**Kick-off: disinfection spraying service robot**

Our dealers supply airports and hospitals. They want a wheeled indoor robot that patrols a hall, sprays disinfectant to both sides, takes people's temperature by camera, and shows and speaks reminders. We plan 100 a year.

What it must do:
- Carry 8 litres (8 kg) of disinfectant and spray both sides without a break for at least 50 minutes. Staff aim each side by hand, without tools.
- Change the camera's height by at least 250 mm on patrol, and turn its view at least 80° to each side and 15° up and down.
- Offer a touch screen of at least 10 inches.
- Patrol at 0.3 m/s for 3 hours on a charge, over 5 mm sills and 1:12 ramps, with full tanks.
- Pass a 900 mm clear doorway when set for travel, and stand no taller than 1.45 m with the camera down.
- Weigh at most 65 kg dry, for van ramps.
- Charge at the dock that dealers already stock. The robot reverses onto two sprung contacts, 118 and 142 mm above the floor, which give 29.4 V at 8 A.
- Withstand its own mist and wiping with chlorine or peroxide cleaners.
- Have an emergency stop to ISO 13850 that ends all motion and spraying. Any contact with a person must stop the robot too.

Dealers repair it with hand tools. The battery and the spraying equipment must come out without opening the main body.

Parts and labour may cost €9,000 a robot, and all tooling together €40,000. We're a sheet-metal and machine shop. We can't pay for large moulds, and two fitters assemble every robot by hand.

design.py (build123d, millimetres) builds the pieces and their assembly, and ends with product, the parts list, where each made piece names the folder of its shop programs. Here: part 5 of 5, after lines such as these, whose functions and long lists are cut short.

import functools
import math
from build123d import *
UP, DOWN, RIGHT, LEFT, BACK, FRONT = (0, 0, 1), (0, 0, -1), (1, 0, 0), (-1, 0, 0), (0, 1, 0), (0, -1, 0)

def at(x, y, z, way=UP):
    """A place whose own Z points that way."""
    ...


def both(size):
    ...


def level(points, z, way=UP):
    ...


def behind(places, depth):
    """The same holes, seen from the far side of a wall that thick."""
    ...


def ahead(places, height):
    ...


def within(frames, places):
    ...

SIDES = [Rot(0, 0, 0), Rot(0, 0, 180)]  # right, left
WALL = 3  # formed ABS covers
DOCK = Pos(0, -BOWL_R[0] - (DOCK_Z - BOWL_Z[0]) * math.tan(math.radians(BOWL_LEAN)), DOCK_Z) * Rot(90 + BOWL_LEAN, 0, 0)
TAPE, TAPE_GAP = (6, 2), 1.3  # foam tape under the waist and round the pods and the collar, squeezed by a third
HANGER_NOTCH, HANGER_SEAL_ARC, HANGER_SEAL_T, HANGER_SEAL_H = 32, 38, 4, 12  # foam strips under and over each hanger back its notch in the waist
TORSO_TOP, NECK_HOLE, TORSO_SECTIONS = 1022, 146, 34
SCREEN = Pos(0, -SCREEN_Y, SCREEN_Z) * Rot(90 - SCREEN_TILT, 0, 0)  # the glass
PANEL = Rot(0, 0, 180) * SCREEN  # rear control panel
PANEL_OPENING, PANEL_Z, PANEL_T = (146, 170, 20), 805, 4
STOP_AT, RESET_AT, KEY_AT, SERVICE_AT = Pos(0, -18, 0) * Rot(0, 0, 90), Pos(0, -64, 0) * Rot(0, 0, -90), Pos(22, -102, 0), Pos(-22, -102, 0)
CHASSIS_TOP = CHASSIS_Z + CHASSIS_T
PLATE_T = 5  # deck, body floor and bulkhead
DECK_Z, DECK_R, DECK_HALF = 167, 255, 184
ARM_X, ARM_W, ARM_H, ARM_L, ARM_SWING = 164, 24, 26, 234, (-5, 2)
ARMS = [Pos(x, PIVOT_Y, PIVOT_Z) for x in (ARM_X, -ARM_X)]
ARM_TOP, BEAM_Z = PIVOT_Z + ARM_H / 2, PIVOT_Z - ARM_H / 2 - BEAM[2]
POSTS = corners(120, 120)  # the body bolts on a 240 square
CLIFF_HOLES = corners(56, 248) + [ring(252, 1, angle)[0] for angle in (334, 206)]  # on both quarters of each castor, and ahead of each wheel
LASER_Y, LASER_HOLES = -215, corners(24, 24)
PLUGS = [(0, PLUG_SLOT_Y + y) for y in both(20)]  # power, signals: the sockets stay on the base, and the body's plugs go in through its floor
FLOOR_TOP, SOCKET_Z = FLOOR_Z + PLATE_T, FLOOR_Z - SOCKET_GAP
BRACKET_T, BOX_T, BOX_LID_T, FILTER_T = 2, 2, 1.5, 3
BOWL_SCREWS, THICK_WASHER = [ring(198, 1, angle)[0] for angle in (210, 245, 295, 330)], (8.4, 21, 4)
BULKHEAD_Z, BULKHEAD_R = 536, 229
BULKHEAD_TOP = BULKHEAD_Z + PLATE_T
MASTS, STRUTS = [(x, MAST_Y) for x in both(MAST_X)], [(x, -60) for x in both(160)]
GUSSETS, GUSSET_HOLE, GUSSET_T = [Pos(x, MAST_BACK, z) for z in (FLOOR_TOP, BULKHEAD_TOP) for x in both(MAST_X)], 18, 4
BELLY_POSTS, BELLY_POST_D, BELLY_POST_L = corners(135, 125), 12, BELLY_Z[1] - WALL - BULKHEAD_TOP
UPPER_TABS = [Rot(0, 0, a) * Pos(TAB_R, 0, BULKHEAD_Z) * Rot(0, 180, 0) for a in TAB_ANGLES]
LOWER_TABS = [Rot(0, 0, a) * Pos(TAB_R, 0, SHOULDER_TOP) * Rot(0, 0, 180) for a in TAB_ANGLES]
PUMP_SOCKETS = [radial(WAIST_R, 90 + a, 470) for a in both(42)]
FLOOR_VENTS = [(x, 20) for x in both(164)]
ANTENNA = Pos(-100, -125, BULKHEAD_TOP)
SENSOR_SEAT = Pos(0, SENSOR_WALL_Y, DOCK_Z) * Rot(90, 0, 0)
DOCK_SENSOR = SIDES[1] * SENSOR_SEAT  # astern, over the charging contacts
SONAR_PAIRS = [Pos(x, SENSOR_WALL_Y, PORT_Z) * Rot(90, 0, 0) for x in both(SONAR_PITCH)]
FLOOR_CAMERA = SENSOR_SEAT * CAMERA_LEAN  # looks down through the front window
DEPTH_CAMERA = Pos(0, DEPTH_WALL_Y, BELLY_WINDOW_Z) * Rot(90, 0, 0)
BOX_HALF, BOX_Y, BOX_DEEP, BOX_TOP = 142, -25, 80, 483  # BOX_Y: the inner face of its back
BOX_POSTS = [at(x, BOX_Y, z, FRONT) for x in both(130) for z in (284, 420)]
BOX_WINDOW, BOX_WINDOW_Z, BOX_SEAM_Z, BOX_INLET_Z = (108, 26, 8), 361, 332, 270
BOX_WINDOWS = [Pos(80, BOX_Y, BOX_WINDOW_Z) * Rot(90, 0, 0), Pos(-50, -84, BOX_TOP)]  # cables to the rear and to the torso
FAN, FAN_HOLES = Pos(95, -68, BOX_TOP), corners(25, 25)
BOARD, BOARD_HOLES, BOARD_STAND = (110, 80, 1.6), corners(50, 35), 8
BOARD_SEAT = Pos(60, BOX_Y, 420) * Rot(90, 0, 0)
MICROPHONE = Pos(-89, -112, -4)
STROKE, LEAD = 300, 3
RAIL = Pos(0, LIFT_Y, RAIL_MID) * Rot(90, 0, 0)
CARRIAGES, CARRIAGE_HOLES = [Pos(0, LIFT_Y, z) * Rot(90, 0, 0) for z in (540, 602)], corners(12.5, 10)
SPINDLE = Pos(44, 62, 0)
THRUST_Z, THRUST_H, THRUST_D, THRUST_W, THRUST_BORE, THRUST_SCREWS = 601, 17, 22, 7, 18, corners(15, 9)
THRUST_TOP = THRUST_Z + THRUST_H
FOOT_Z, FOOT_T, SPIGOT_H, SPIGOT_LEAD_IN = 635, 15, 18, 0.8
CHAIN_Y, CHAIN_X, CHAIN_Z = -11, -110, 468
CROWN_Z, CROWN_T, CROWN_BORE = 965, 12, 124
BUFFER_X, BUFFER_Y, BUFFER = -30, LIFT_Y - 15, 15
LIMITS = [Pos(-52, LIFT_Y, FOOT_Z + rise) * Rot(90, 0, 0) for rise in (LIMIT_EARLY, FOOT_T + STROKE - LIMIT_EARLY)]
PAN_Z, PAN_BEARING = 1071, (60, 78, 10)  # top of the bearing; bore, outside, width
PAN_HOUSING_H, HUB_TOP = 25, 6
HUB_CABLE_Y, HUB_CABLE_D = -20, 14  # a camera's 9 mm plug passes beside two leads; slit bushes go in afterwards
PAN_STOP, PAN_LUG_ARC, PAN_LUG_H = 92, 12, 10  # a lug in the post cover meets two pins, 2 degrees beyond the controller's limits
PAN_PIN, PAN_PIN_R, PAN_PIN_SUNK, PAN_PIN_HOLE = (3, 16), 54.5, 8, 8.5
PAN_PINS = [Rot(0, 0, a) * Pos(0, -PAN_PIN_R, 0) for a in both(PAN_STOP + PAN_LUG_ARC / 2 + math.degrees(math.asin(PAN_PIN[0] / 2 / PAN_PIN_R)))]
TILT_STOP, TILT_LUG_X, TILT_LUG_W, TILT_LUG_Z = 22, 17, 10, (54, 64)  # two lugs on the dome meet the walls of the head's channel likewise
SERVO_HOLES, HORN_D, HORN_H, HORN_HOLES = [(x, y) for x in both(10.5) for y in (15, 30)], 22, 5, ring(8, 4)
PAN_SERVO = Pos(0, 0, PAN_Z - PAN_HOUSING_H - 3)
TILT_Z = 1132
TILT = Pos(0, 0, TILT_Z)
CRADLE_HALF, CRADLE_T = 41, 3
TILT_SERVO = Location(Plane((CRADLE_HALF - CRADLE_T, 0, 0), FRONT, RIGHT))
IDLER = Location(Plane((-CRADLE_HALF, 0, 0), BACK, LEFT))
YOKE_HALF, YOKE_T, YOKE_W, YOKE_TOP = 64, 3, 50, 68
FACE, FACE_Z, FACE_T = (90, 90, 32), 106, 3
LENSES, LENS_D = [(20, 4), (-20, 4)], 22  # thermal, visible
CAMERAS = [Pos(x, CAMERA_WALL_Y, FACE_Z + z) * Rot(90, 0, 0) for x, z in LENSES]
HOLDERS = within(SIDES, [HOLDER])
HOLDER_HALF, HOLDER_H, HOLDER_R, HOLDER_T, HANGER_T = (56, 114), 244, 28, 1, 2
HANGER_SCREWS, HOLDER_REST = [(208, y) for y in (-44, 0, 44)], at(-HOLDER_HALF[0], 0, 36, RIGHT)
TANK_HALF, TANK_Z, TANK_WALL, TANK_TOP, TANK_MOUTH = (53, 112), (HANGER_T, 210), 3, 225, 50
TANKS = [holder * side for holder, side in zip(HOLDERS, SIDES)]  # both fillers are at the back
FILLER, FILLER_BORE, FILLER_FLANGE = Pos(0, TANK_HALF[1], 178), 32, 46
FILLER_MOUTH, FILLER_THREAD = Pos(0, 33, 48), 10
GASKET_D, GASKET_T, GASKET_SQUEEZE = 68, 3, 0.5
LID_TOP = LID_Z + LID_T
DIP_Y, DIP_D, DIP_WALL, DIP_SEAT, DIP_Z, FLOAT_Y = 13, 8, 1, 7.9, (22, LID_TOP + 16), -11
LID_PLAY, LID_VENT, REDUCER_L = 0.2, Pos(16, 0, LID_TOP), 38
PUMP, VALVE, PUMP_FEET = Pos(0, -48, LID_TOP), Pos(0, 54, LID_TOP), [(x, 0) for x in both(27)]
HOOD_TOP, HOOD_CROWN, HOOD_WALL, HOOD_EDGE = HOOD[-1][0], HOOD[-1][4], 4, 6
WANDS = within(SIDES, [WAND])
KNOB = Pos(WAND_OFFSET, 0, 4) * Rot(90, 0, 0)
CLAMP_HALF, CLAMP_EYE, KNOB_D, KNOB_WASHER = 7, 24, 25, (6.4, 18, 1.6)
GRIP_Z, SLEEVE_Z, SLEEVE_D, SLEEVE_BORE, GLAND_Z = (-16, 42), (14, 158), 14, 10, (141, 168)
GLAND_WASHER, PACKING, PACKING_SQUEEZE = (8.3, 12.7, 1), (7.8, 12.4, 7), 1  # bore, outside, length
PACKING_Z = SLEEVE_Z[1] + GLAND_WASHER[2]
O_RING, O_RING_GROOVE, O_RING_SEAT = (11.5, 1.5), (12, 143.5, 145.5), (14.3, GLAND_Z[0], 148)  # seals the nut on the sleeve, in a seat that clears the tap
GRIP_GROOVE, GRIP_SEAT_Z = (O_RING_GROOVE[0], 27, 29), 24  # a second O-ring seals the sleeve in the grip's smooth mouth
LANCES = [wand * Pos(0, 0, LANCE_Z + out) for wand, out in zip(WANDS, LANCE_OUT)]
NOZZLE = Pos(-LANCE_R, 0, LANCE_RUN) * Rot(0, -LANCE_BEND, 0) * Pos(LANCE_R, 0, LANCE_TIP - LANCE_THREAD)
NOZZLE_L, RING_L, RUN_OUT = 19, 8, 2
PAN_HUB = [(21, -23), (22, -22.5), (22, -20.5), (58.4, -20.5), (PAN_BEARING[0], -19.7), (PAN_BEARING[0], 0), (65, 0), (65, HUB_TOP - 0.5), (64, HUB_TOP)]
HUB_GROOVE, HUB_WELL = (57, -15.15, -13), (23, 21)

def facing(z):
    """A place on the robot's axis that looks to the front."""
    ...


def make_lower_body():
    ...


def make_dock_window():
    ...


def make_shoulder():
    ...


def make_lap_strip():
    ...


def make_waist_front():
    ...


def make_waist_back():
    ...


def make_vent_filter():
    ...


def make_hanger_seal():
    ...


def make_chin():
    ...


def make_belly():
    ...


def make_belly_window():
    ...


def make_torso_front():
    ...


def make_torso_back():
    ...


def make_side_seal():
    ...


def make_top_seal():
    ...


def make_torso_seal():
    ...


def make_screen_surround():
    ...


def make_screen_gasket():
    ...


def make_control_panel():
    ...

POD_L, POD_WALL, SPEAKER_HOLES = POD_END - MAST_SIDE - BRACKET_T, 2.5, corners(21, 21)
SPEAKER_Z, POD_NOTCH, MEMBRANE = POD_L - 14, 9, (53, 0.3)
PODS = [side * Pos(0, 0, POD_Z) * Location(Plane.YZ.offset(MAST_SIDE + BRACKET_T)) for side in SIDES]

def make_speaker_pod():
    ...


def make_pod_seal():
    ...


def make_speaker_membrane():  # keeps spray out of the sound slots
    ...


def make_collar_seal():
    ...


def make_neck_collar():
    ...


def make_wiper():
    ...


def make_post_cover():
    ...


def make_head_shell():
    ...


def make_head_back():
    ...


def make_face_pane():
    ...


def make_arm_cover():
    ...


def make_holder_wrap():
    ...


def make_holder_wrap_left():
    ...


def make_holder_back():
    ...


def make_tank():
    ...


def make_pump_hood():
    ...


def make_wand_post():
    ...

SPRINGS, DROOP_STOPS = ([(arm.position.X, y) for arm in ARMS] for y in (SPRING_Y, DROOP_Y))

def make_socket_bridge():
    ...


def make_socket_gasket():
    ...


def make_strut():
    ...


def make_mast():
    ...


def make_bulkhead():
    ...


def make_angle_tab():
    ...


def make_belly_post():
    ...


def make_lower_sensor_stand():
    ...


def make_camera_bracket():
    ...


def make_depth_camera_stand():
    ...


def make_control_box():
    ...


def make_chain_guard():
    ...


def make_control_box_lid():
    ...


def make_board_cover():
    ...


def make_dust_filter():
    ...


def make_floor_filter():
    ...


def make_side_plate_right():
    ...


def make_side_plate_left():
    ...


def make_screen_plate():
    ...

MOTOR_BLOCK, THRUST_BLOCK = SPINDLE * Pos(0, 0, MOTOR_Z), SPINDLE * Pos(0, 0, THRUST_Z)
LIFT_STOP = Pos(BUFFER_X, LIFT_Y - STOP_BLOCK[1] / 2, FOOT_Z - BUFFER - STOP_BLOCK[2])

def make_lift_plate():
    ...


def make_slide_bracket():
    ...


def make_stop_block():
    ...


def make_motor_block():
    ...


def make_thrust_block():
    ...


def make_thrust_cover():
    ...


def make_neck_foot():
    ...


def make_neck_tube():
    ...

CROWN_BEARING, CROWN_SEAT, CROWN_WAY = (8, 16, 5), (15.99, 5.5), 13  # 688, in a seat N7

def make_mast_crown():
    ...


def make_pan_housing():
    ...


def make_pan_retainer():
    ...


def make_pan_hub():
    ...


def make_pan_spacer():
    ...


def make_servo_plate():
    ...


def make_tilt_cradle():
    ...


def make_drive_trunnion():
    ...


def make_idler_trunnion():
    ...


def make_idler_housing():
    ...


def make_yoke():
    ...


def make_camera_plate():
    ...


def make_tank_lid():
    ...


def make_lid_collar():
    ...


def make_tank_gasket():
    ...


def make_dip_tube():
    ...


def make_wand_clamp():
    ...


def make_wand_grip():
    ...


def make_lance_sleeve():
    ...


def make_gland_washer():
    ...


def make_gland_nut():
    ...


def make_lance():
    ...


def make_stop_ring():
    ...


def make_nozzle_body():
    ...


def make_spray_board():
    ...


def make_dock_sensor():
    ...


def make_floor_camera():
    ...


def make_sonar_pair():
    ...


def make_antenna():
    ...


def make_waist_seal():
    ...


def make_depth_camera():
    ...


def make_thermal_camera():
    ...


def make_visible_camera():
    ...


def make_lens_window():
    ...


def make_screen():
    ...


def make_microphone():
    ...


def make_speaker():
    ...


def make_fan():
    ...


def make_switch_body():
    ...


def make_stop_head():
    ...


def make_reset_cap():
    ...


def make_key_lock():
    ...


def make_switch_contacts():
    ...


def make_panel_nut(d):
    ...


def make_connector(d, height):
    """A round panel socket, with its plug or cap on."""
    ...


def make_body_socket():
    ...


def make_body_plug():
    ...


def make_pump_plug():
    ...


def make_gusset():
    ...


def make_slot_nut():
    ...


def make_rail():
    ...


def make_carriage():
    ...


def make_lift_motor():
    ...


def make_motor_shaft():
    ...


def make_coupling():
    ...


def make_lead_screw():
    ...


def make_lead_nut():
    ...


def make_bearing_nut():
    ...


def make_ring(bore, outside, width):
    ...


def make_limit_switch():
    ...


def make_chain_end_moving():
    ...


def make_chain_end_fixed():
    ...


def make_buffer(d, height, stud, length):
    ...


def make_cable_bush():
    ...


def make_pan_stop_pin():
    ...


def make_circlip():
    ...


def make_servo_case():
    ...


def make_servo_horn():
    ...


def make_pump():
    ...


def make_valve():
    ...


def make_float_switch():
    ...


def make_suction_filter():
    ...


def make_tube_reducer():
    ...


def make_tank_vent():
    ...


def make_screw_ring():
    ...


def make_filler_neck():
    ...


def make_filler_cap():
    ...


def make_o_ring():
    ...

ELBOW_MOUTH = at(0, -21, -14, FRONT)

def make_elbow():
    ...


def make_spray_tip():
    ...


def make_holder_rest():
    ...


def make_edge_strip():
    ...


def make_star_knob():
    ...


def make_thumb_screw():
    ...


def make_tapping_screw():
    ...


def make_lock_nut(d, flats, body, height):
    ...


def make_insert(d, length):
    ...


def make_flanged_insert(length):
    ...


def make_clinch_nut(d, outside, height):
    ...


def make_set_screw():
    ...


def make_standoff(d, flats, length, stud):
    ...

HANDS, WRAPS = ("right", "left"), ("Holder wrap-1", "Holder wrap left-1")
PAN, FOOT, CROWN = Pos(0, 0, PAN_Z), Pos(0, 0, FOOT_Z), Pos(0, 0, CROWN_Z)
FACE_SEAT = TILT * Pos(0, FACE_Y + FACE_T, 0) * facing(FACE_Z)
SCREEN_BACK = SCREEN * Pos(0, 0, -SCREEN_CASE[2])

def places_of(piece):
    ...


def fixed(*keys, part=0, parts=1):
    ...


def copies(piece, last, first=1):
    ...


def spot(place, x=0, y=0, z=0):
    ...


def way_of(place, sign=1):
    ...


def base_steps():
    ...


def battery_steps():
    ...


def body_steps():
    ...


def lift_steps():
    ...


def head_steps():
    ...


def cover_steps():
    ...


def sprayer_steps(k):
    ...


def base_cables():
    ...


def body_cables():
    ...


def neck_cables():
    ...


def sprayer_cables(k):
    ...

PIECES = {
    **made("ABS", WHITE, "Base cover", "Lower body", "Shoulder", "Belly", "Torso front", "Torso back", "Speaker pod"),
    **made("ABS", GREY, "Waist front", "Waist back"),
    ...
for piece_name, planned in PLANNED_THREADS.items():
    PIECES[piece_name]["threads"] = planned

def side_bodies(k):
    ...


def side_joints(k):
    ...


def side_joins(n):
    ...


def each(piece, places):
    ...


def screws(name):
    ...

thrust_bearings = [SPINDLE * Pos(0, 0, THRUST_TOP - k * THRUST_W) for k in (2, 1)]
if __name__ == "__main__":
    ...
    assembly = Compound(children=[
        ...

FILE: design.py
        *each(make_floor_filter(), level(FLOOR_VENTS, FLOOR_TOP)),  # Floor filter
        *each(make_ring(*THICK_WASHER), level(POSTS, FLOOR_TOP)),  # Thick washer
        Pos() * make_socket_bridge(),  # Socket bridge-1
        Pos(0, 0, SOCKET_Z) * make_socket_gasket(),  # Socket gasket-1
        *each(make_body_socket(), level(PLUGS, SOCKET_Z)),  # Body socket
        *each(make_body_plug(), level(PLUGS, SOCKET_Z)),  # Body plug
        *each(make_mast(), level(MASTS, FLOOR_TOP)),  # Mast
        *each(make_strut(), level(STRUTS, FLOOR_TOP)),  # Strut
        *each(make_gusset(), GUSSETS),  # Gusset
        Pos() * make_control_box(),  # Control box-1
        Pos() * make_control_box_lid(),  # Control box lid-1
        Pos() * make_board_cover(),  # Board cover-1
        *each(make_edge_strip(), BOX_WINDOWS),  # Edge strip
        Pos(0, BOX_Y - BOX_DEEP - BOX_LID_T, 0) * facing(BOX_INLET_Z) * make_dust_filter(),  # Dust filter-1
        *each(make_standoff(4, 7, BOX_DEEP, 6), BOX_POSTS),  # Lid standoff
        *each(make_standoff(3, 5.5, BOARD_STAND, 6), within([BOARD_SEAT], level(BOARD_HOLES, 0))),  # Board standoff
        BOARD_SEAT * Pos(0, 0, BOARD_STAND) * make_spray_board(),  # Spray board-1
        FAN * make_fan(),  # Fan-1
        Pos() * make_chain_guard(),  # Chain guard-1
        Pos() * make_chain_end_fixed(),  # Chain end fixed-1
        *each(make_lower_sensor_stand(), SIDES),  # Lower sensor stand
        *each(make_sonar_pair(), within(SIDES, SONAR_PAIRS)),  # Sonar pair
        SENSOR_SEAT * make_camera_bracket(),  # Camera bracket-1
        DOCK_SENSOR * make_dock_sensor(),  # Dock sensor-1
        FLOOR_CAMERA * make_floor_camera(),  # Floor camera-1
        *each(make_lower_body(), SIDES),  # Lower body
        *each(make_dock_window(), within(SIDES, [DOCK])),  # Dock window
        *each(make_lap_strip(), SIDES),  # Lap strip
        *each(make_shoulder(), SIDES),  # Shoulder
        *each(make_waist_seal(), SIDES),  # Waist seal

        *each(make_angle_tab(), LOWER_TABS + UPPER_TABS),  # Angle tab
        Pos(0, 0, BULKHEAD_Z) * make_bulkhead(),  # Bulkhead-1
        *each(make_hanger_seal(), within([Pos(0, 0, BULKHEAD_TOP + HANGER_T / 2 + z) for z in (-HANGER_SEAL_H, 0)], SIDES)),  # Hanger seal
        SIDES[0] * make_waist_front(),  # Waist front-1
        SIDES[1] * make_waist_back(),  # Waist back-1
        Pos() * make_vent_filter(),  # Vent filter-1
        *each(make_pump_plug(), PUMP_SOCKETS),  # Pump plug
        Pos() * make_chin(),  # Chin-1
        Pos() * make_depth_camera_stand(),  # Depth camera stand-1
        DEPTH_CAMERA * make_depth_camera(),  # Depth camera-1
        ANTENNA * make_antenna(),  # Antenna-1
        *each(make_belly_post(), level(BELLY_POSTS, BULKHEAD_TOP)),  # Belly post
        Pos() * make_belly(),  # Belly-1
        Pos() * make_belly_window(),  # Belly window-1
        Pos() * make_torso_seal(),  # Torso seal-1
        Pos() * make_side_plate_right(),  # Side plate right-1
        Pos() * make_side_plate_left(),  # Side plate left-1
        *each(make_speaker_pod(), PODS),  # Speaker pod
        *each(make_speaker(), ahead(PODS, SPEAKER_Z)),  # Speaker
        *each(make_speaker_membrane(), ahead(PODS, POD_L - POD_WALL)),  # Speaker membrane
        *each(make_pod_seal(), PODS),  # Pod seal
        SIDES[0] * make_torso_front(),  # Torso front-1
        *each(make_side_seal(), SIDES),  # Side seal
        *each(make_top_seal(), SIDES),  # Top seal
        Pos() * make_screen_surround(),  # Screen surround-1
        SCREEN * make_screen_gasket(),  # Screen gasket-1
        SCREEN * make_screen(),  # Screen-1
        SCREEN_BACK * make_screen_plate(),  # Screen plate-1
        SCREEN * MICROPHONE * make_microphone(),  # Microphone-1
        SIDES[1] * make_torso_back(),  # Torso back-1
        SIDES[1] * make_control_panel(),  # Control panel-1
        PANEL * STOP_AT * make_switch_body(),  # Stop button body-1
        PANEL * STOP_AT * make_stop_head(),  # Stop button head-1
        PANEL * STOP_AT * make_switch_contacts(),  # Stop button contacts-1
        PANEL * KEY_AT * make_switch_body(),  # Key switch body-1
        PANEL * KEY_AT * make_key_lock(),  # Key switch lock-1
        PANEL * KEY_AT * make_switch_contacts(),  # Key switch contacts-1
        PANEL * RESET_AT * make_switch_body(),  # Reset button body-1
        PANEL * RESET_AT * make_reset_cap(),  # Reset button cap-1
        PANEL * RESET_AT * make_switch_contacts(),  # Reset button contacts-1
        PANEL * SERVICE_AT * make_connector(20, 12),  # Service socket-1
        *each(make_panel_nut(22), behind(within([PANEL], [STOP_AT, KEY_AT, RESET_AT]), PANEL_T)),  # Panel nut M22
        *each(make_panel_nut(20), level(PLUGS, SOCKET_Z - BRACKET_T, DOWN) + behind([PANEL * SERVICE_AT], PANEL_T)),  # Panel nut M20
        *each(make_panel_nut(12), behind(PUMP_SOCKETS, WALL + 0.16) + behind([ANTENNA], PLATE_T) + level(CLIFF_HOLES, CHASSIS_TOP)),  # Panel nut M12
        Pos() * make_lift_plate(),  # Lift plate-1
        RAIL * make_rail(),  # Rail-1
        *each(make_carriage(), CARRIAGES),  # Carriage
        MOTOR_BLOCK * make_motor_block(),  # Motor block-1
        MOTOR_BLOCK * make_lift_motor(),  # Lift motor-1
        MOTOR_BLOCK * make_motor_shaft(),  # Motor shaft-1
        MOTOR_BLOCK * make_coupling(),  # Coupling-1
        THRUST_BLOCK * make_thrust_block(),  # Thrust block-1
        *each(make_ring(12.5, THRUST_D, THRUST_W), thrust_bearings),  # Thrust bearing outer
        *each(make_ring(8, 12.4, THRUST_W), thrust_bearings),  # Thrust bearing inner
        SPINDLE * Pos(0, 0, THRUST_TOP) * make_thrust_cover(),  # Thrust cover-1
        thrust_bearings[0] * make_bearing_nut(),  # Bearing nut-1
        SPINDLE * make_lead_screw(),  # Lead screw-1
        SPINDLE * FOOT * make_lead_nut(),  # Lead nut-1
        *each(make_limit_switch(), LIMITS),  # Limit switch
        *each(make_buffer(15, BUFFER, 4, 10), [at(BUFFER_X, BUFFER_Y, FOOT_Z - BUFFER), at(BUFFER_X, BUFFER_Y, CROWN_Z, DOWN)]),  # Lift buffer
        CROWN * make_mast_crown(),  # Mast crown-1
        SPINDLE * CROWN * make_ring(10.7, *CROWN_BEARING[1:]),  # Top bearing outer-1
        SPINDLE * CROWN * make_ring(CROWN_BEARING[0], 10.6, CROWN_BEARING[2]),  # Top bearing inner-1
        Pos() * make_neck_collar(),  # Neck collar-1
        Pos(0, 0, TORSO_TOP - TAPE[0]) * make_collar_seal(),  # Collar seal-1
        Pos(0, 0, TORSO_TOP - 1) * make_wiper(),  # Wiper-1
        LIFT_STOP * make_stop_block(),  # Stop block-1
        Pos() * make_slide_bracket(),  # Slide bracket-1
        FOOT * make_neck_foot(),  # Neck foot-1
        Pos(0, CHAIN_Y, FOOT_Z) * make_chain_end_moving(),  # Chain end moving-1
        Pos() * make_neck_tube(),  # Neck tube-1
        PAN * make_pan_housing(),  # Pan housing-1
        *each(make_pan_stop_pin(), ahead(within([PAN], PAN_PINS), -PAN_PIN_SUNK)),  # Pan stop pin
        Pos(0, 0, PAN_Z - PAN_BEARING[2]) * make_ring(70.1, *PAN_BEARING[1:]),  # Pan bearing outer-1
        Pos(0, 0, PAN_Z - PAN_BEARING[2]) * make_ring(PAN_BEARING[0], 70, PAN_BEARING[2]),  # Pan bearing inner-1
        PAN * make_pan_retainer(),  # Pan retainer-1
        PAN * make_pan_hub(),  # Pan hub-1
        Pos(0, 0, PAN_Z + HUB_GROOVE[2]) * make_pan_spacer(),  # Pan spacer-1
        Pos(0, 0, PAN_Z + HUB_GROOVE[2] - 2.05) * make_circlip(),  # Circlip-1
        PAN_SERVO * make_servo_plate(),  # Servo plate-1
        *each(make_servo_case(), [PAN_SERVO, TILT * TILT_SERVO]),  # Servo case
        *each(make_servo_horn(), [PAN_SERVO, TILT * TILT_SERVO]),  # Servo horn
        TILT * make_tilt_cradle(),  # Tilt cradle-1
        *each(make_cable_bush(), [at(0, LASER_Y, DECK_Z, DOWN), at(0, HUB_CABLE_Y, PAN_Z + HUB_TOP + CRADLE_T), at(0, 0, TILT_Z + YOKE_TOP - YOKE_T, DOWN),
                                  at(0, HUB_CABLE_Y, PAN_Z + PAN_HUB[2][1], DOWN)]),  # Cable bush
        TILT * IDLER * make_idler_housing(),  # Idler housing-1
        TILT * IDLER * make_ring(13, 19, 5),  # Idler bearing outer-1
        TILT * IDLER * make_ring(10, 12.9, 5),  # Idler bearing inner-1
        TILT * IDLER * make_idler_trunnion(),  # Idler trunnion-1
        TILT * TILT_SERVO * Pos(0, 0, HORN_H) * make_drive_trunnion(),  # Drive trunnion-1
        TILT * make_post_cover(),  # Post cover-1
        TILT * make_yoke(),  # Yoke-1
        *each(make_arm_cover(), within([TILT], SIDES)),  # Arm cover
        TILT * make_head_shell(),  # Head shell-1
        TILT * make_head_back(),  # Head back-1
        FACE_SEAT * make_face_pane(),  # Face pane-1
        FACE_SEAT * Pos(*LENSES[0]) * make_lens_window(),  # Thermal window-1
        FACE_SEAT * Pos(*LENSES[1]) * make_lens_window(),  # Camera window-1
        TILT * make_camera_plate(),  # Camera plate-1
        TILT * CAMERAS[0] * make_thermal_camera(),  # Thermal camera-1
        TILT * CAMERAS[1] * make_visible_camera(),  # Visible camera-1
        *each(make_holder_back(), HOLDERS),  # Holder back
        HOLDERS[0] * make_holder_wrap(),  # Holder wrap-1
        HOLDERS[1] * make_holder_wrap_left(),  # Holder wrap left-1
        *each(make_holder_rest(), within(HOLDERS, [HOLDER_REST])),  # Holder rest
        *each(make_tank(), TANKS),  # Tank
        *each(make_filler_neck(), within(TANKS, [FILLER])),  # Filler neck
        *each(make_filler_cap(), within(TANKS, [FILLER * FILLER_MOUTH])),  # Filler cap
        *each(make_screw_ring(), HOLDERS),  # Screw ring
        *each(make_lid_collar(), HOLDERS),  # Lid collar
        *each(make_tank_gasket(), ahead(HOLDERS, TANK_TOP - GASKET_SQUEEZE)),  # Tank gasket
        *each(make_tank_lid(), HOLDERS),  # Tank lid
        *each(make_dip_tube(), within(HOLDERS, [Pos(0, DIP_Y, 0)])),  # Dip tube
        *each(make_suction_filter(), within(HOLDERS, [Pos(0, DIP_Y, DIP_Z[0])])),  # Suction filter
        *each(make_tube_reducer(), within(HOLDERS, [Pos(0, DIP_Y, LID_TOP)])),  # Tube reducer
        *each(make_tank_vent(), within(HOLDERS, [LID_VENT])),  # Tank vent
        *each(make_float_switch(), within(HOLDERS, [Pos(0, FLOAT_Y, 0)])),  # Float switch
        *each(make_pump(), within(HOLDERS, [PUMP])),  # Pump
        *each(make_valve(), within(HOLDERS, [VALVE])),  # Valve
        *each(make_pump_hood(), HOLDERS),  # Pump hood
        *each(make_wand_post(), HOLDERS),  # Wand post
        *each(make_wand_clamp(), WANDS),  # Wand clamp
        *each(make_star_knob(), within(WANDS, ahead([KNOB], CLAMP_HALF + KNOB_WASHER[2]))),  # Star knob
        *each(make_wand_grip(), WANDS),  # Wand grip
        *each(make_elbow(), ahead(WANDS, GRIP_Z[0])),  # Elbow
        *each(make_lance_sleeve(), WANDS),  # Lance sleeve
        *each(make_gland_washer(), ahead(WANDS, SLEEVE_Z[1])),  # Gland washer
        *each(make_ring(*PACKING), ahead(WANDS, PACKING_Z)),  # Gland packing
        *each(make_o_ring(), ahead(WANDS, sum(O_RING_GROOVE[1:]) / 2) + ahead(WANDS, sum(GRIP_GROOVE[1:]) / 2)),  # O-ring
        *each(make_gland_nut(), WANDS),  # Gland nut
        *each(make_lance(), LANCES),  # Lance
        *each(make_stop_ring(), LANCES),  # Stop ring
        *each(make_nozzle_body(), within(LANCES, [NOZZLE])),  # Nozzle body
        *each(make_spray_tip(), within(LANCES, ahead([NOZZLE], NOZZLE_L))),  # Spray tip
        *screws("Cap screw M3x10"),  # Cap screw M3x10
        *screws("Cap screw M3x12"),  # Cap screw M3x12
        *screws("Cap screw M3x16"),  # Cap screw M3x16
        *screws("Cap screw M3x20"),  # Cap screw M3x20
        *screws("Cap screw M5x30"),  # Cap screw M5x30
        *screws("Contact screw M4x30"),  # Contact screw M4x30
        *screws("Countersunk screw M4x12"),  # Countersunk screw M4x12
        *screws("Screw M3x6"),  # Screw M3x6
        *screws("Screw M3x8"),  # Screw M3x8
        *screws("Screw M3x10"),  # Screw M3x10
        *screws("Screw M3x16"),  # Screw M3x16
        *screws("Screw M4x6"),  # Screw M4x6
        *screws("Screw M4x8"),  # Screw M4x8
        *screws("Screw M4x10"),  # Screw M4x10
        *screws("Screw M4x12"),  # Screw M4x12
        *screws("Screw M4x20"),  # Screw M4x20
        *screws("Screw M5x8"),  # Screw M5x8
        *screws("Screw M5x10"),  # Screw M5x10
        *screws("Screw M5x12"),  # Screw M5x12
        *screws("Screw M5x16"),  # Screw M5x16
        *screws("Screw M5x25"),  # Screw M5x25
        *screws("Screw M6x16"),  # Screw M6x16
        *screws("Screw M6x20"),  # Screw M6x20
        *screws("Screw M6x25"),  # Screw M6x25
        *screws("Screw M8x16"),  # Screw M8x16
        *screws("Screw M8x20"),  # Screw M8x20
        *each(make_lock_nut(6, 10, 5.2, 7), places_of("Lock nut M6")),  # Lock nut M6
        *each(make_lock_nut(4, 7, 3.2, 5), places_of("Lock nut M4")),  # Lock nut M4
        *each(make_insert(3, 4), places_of("Insert M3x4")),  # Insert M3x4
        *each(make_insert(4, 4), places_of("Insert M4x4")),  # Insert M4x4
        *each(make_insert(4, 6), places_of("Insert M4x6")),  # Insert M4x6
        *each(make_flanged_insert(HOOD_WALL), places_of("Flanged insert")),  # Flanged insert
        *each(make_flanged_insert(WALL), places_of("Cover insert")),  # Cover insert
        *each(make_ring(*KNOB_WASHER), places_of("Knob washer")),  # Knob washer
        *each(make_ring(4.3, 9, 1), places_of("Spring washer")),  # Spring washer
        *each(make_slot_nut(), places_of("Slot nut")),  # Slot nut
        *each(make_clinch_nut(3, 6.3, 1.5), places_of("Clinch nut M3")),  # Clinch nut M3
        *each(make_clinch_nut(4, 7.9, 2), places_of("Clinch nut M4")),  # Clinch nut M4
        *each(make_tapping_screw(), places_of("Tapping screw")),  # Tapping screw
        *each(make_thumb_screw(), places_of("Thumb screw")),  # Thumb screw
        *each(make_set_screw(), places_of("Set screw")),  # Set screw
    ])

    product = {
        "name": "Screening and spraying robot",
        "yearly": 100,
        "pieces": PIECES,
        "bodies": {
            "base": ["Chassis plate-1"],
            "swing arms": ["Cross beam-1", *[f"{name}-{n}" for name in ("Swing arm", "Axle cap", "Hub stator") for n in (1, 2)], *copies("Wheel cushion", 2), *copies("Bush", 4),
                           *fixed("axles", "beam")],
            **side_bodies(0), **side_bodies(1),
            "stop button": ["Stop button head-1"],
            "key": ["Key switch lock-1"],
            "reset button": ["Reset button cap-1"],
            "spindle": ["Lead screw-1", "Motor shaft-1", "Coupling-1", "Bearing nut-1", "Top bearing inner-1", *copies("Thrust bearing inner", 2)],
            "neck": ["Neck tube-1", "Neck foot-1", "Slide bracket-1", *copies("Carriage", 2), "Lead nut-1", "Chain end moving-1", "Pan housing-1", "Pan bearing outer-1",
                     "Pan retainer-1", "Servo plate-1", "Servo case-1", *copies("Pan stop pin", 2),
                     *fixed("carriages", "foot", "lead nut", "chain end", "neck foot", "neck top", "retainer", "pan servo", "servo plate")],
            "pan": ["Pan hub-1", "Pan bearing inner-1", "Pan spacer-1", "Circlip-1", "Servo horn-1", "Tilt cradle-1", "Cable bush-2", "Cable bush-4", "Servo case-2", "Idler housing-1", "Idler bearing outer-1", "Post cover-1",
                    *fixed("pan horn", "cradle", "tilt servo", "idler", "post cover")],
            "head": ["Yoke-1", "Cable bush-3", "Servo horn-2", "Drive trunnion-1", "Idler trunnion-1", "Idler bearing inner-1", *copies("Arm cover", 2), "Head shell-1", "Head back-1",
                     "Face pane-1", "Thermal window-1", "Camera window-1", "Camera plate-1", "Thermal camera-1", "Visible camera-1",
                     *fixed("tilt horn", "yoke", "arm covers", "head nuts", "head", "cameras", "head inserts", "head back")],
        },
        "joins": [
            ["Skirt-1", "Chassis plate-1", "weld"],  # MAG, stitched
            *[[a, b, "glue"] for a, b in (
                ("Bumper-1", "Skirt-1"), ("Light strip-1", "Skirt-1"), ("Vent filter-1", "Waist back-1"), ("Chin-1", "Waist front-1"),
                ("Belly window-1", "Belly-1"), ("Screen surround-1", "Torso front-1"), ("Control panel-1", "Torso back-1"), ("Microphone-1", "Screen surround-1"),
                ("Dust filter-1", "Control box lid-1"), ("Wiper-1", "Neck collar-1"), ("Face pane-1", "Head shell-1"),
                ("Thermal window-1", "Face pane-1"), ("Camera window-1", "Face pane-1"), ("Battery pad-1", "Battery keeper-1"),
                ("Torso seal-1", "Belly-1"), ("Collar seal-1", "Neck collar-1"), ("Socket gasket-1", "Socket bridge-1"))],
            *[[name, "Base cover-1", "glue"] for name in copies("Pillar seal", 4) + ["Slot kerb-1"]],
            *[[name, "Body floor-1", "glue"] for name in copies("Floor filter", 2)],
            *[[name, "Skirt-1", "press"] for name in copies("Sonar", 2)],
            # Knurled inserts are melted in and nuts are clinched
            *[[name, f"Angle tab-{k + 1}", "press"] for k in range(8) for name in fixed("tab nuts", part=k, parts=8)],
            *[[name, host, "press"] for key, host in (("charger inserts", "Charging block-1"), ("surround inserts", "Screen surround-1"),
                                                      ("collar inserts", "Neck collar-1"), ("head inserts", "Head shell-1"), ("hatch nuts", "Skirt-1"), ("keeper nuts", "Battery clamp-1"),
                                                      ("box nuts", "Control box-1"), ("board nuts", "Control box-1"), ("head nuts", "Camera plate-1")) for name in fixed(key)],
            ["Top bearing outer-1", "Mast crown-1", "press"], ["Idler bearing outer-1", "Idler housing-1", "press"],
            ["Cable bush-1", "Deck-1", "press"], ["Cable bush-2", "Tilt cradle-1", "press"], ["Cable bush-3", "Yoke-1", "press"], ["Cable bush-4", "Pan hub-1", "press"],
            *[[pin, "Pan housing-1", "press"] for pin in copies("Pan stop pin", 2)],
            ["Coupling-1", "Motor shaft-1", "clamp"], ["Coupling-1", "Lead screw-1", "clamp"],
            *side_joins(1), *side_joins(2),
        ],
        "joints": [
            {"name": "swing arms", "type": "hinge", "on": "base", "moves": "swing arms", "at": spot(ARMS[0]), "axis": RIGHT, "range": ARM_SWING},
            *side_joints(0), *side_joints(1),
            {"name": "stop button", "type": "slide", "on": "base", "moves": "stop button", "at": spot(PANEL * STOP_AT, z=10), "axis": way_of(PANEL, -1), "range": [0, 5],
             "holds_by": ["Stop button body-1", "Stop button head-1"]},
            {"name": "key", "type": "hinge", "on": "base", "moves": "key", "at": spot(PANEL * KEY_AT, z=8), "axis": way_of(PANEL), "range": [0, 90],
             "holds_by": ["Key switch body-1", "Key switch lock-1"]},  # run, off, free-wheel
            {"name": "reset button", "type": "slide", "on": "base", "moves": "reset button", "at": spot(PANEL * RESET_AT, z=9), "axis": way_of(PANEL, -1), "range": [0, 3],
             "holds_by": ["Reset button body-1", "Reset button cap-1"]},
            {"name": "lift", "type": "slide", "on": "base", "moves": "neck", "at": spot(CARRIAGES[0], z=8), "axis": UP, "range": [0, STROKE]},
            {"name": "spindle", "type": "hinge", "on": "base", "moves": "spindle", "at": spot(THRUST_BLOCK, z=10), "axis": UP},
            {"name": "pan", "type": "hinge", "on": "neck", "moves": "pan", "at": spot(PAN), "axis": UP, "range": both(PAN_STOP)},
            {"name": "tilt", "type": "hinge", "on": "pan", "moves": "head", "at": spot(TILT), "axis": RIGHT, "range": both(TILT_STOP)},
        ],
        "stops": [
            {"joint": "lift", "at": 0, "between": ["Neck foot-1", "Lift buffer-1"]},
            {"joint": "lift", "at": STROKE, "between": ["Neck foot-1", "Lift buffer-2"]},
            *[{"joint": "swing arms", "at": angle, "between": pair} for n in (1, 2)
              for angle, pair in zip(ARM_SWING, ([f"Swing arm-{n}", f"Wheel buffer-{n}"], [f"Wheel cushion-{n}", f"Spring post-{n}"]))],
            *[{"joint": "pan", "at": angle, "between": ["Post cover-1", pin]} for angle, pin in zip(both(PAN_STOP), copies("Pan stop pin", 2))],
            *[{"joint": "tilt", "at": angle, "between": ["Head shell-1", "Post cover-1"]} for angle in both(TILT_STOP)],
            *[{"joint": f"{hand} lance", "at": end, "between": [f"Stop ring-{k + 1}", f"{piece}-{k + 1}"]} for k, hand in enumerate(HANDS)
              for end, piece in zip(side_joints(k)[-1]["range"], ("Wand grip", "Gland washer"))],
        ],
        "couples": [{"follows": "spindle", "drive": "lift", "ratio": -360 / LEAD, "between": ["Lead screw-1", "Lead nut-1"], "unit": True}],
        "springs": [{"copy": f"Wheel spring-{k + 1}", "from": ["swing arms", [*point, ARM_TOP]], "to": ["base", [*point, DECK_Z]]} for k, point in enumerate(SPRINGS)],
        "rolls": {"along": FRONT, "wheels": [["right wheel", "Tyre-1"], ["left wheel", "Tyre-2"], ["front roller", "Castor wheels-1"], ["rear roller", "Castor wheels-2"]]},
        "drives": [
            *[{"joint": f"{hand} wheel", "by": [f"Hub stator-{n}", f"Hub rotor-{n}"], "rated": 5, "peak": 12, "speed": 205, "brake": True} for n, hand in enumerate(HANDS, 1)],
            {"joint": "lift", "by": ["Lift motor-1", "Motor shaft-1"], "rated": 150, "peak": 300, "speed": 25},
            {"joint": "pan", "by": ["Servo case-1", "Servo horn-1"], "rated": 1, "peak": 3, "speed": 45},  # the servo's current limit is set lower here
            {"joint": "tilt", "by": ["Servo case-2", "Servo horn-2"], "rated": 1.5, "peak": 3, "speed": 30},
        ],
        "tools": [{"on": "Face pane-1", "at": spot(FACE_SEAT, z=FACE_T), "payload_kg": 0},  # the head carries nothing but its cameras
                  *[{"on": f"Tank-{n}", "at": spot(holder, z=105), "payload_kg": 4} for n, holder in enumerate(HOLDERS, 1)]],
        # But for the heavy twin cores, each cable has all its cores, out and back, in one sheath; each socket holds a keyed plug
        # Battery, 21 to 29.4 V, 30 A, 6 mm2: to the power unit. It is charged at 8 A (10 A fuse, 1.5 mm2) through the charge relay, which leaves the contacts dead away from the dock.
        #   20 A, 4 mm2, through the drive contactor: wheel driver, 2 x 15 A in the phases; one cable to each hub motor carries phases, Hall sensors, encoder and brake.
        #   3 A, 0.5 mm2: motion controller (laser scanner, two sonars, six cliff sensors, CAN to the wheel driver and the computer).
        #   2 A, 0.5 mm2, ahead of the main switch and the contactor: the blue brake release lead to the wheel driver, where diodes pass it to both brake coils (0.4 A each) and to nothing else.
        #   10 A, 1.5 mm2: through the power plug to J1 of the spray board, which fuses each branch.
        # 12 V, 10 A, 1.5 mm2: converter on J2. Computer on J7 (5 A, 0.75 mm2), screen on J12 and router on J13 (2 A), fan on J8 (0.5 A), the board's own 5 V with the sonar pairs on J15.
        #   The computer's USB ports feed the four cameras and the dock sensor, each by a lead of its own; its RS-485 ports run to the stepper driver and to J11.
        # 5 V, 5 A, 0.75 mm2: converter on J3; voice module on J14 (3 A) with speakers and microphone.
        # 24 V, 1.5 A, regulated: converter on J16; safety relay and, through the signal plug, the contactor's coil and the light strip.
        # Switched 12 V, 6 A, 0.75 mm2: from the safety relay on J4; pump, valve and float of each sprayer on J5 and J6 (2 A, 0.34 mm2);
        #   servo bus on J10 (4 A, 0.5 mm2, RS-485), through the drag chain to the pan servo and on to the tilt servo.
        # Switched battery, 3 A, 0.5 mm2: from the safety relay to the stepper driver, with the lift motor and both limit switches.
        # The stop button's two NC channels, or the bumper edge, open the safety relay, which cuts both switched rails and the drive contactor: the brakes close and the valves shut.
        #   The spray board senses the switched 12 V: when that drops, it clears its four outputs and tells the computer, which cancels all moves.
        #   Only the reset button closes the relay again, and nothing runs until a new start is given on the screen.
        #   The key works the main switch; at free-wheel it feeds the brake release lead, from the battery or else the power unit's buffer, with the drives dead.
        # The scanner's stop field keeps 100 mm beyond the holders' sweep of R403, and the robot slows to 0.1 m/s within 0.5 m of anything.
        #   The bumper is for what lies under the scan plane. Inside the field (docking) the robot inches at 0.04 m/s, and stops within the 9 mm by which the bumper leads the body.
        "cables": base_cables() + body_cables() + neck_cables() + sprayer_cables(0) + sprayer_cables(1),
        "order": base_steps() + body_steps() + lift_steps() + cover_steps() + head_steps() + sprayer_steps(0) + sprayer_steps(1) + battery_steps(),
        "show": [
            {"move": {"roll": 450, "lift": 40, "pan": -45, "tilt": 10}, "light": True, "seconds": 1.6},
            {"move": {"roll": 900, "lift": 100, "pan": 50, "tilt": -12}, "seconds": 2.4},
            {"move": {"roll": 1200, "lift": 160, "pan": 0, "tilt": 15}, "seconds": 2.4},
        ],
        "carries": [{"on": [f"Tank-{n}"], "newtons": 40} for n in (1, 2)],
        "spec": {
            "grams": 53000,
            "size": [None, None, 1308], "volts": 25.9, "watts": 170, "run_hours": 3,
            "flows": [{"of": "water", "bar": 3, "in": spot(wand * Pos(0, 0, GRIP_Z[0]) * ELBOW_MOUTH, z=-3), "out": spot(lance * NOZZLE, z=NOZZLE_L + 1), "bore": 2}
                      for wand, lance in zip(WANDS, LANCES)],  # from the hose to the tip; filter, dip tube, pump and valve come before
        },
    }
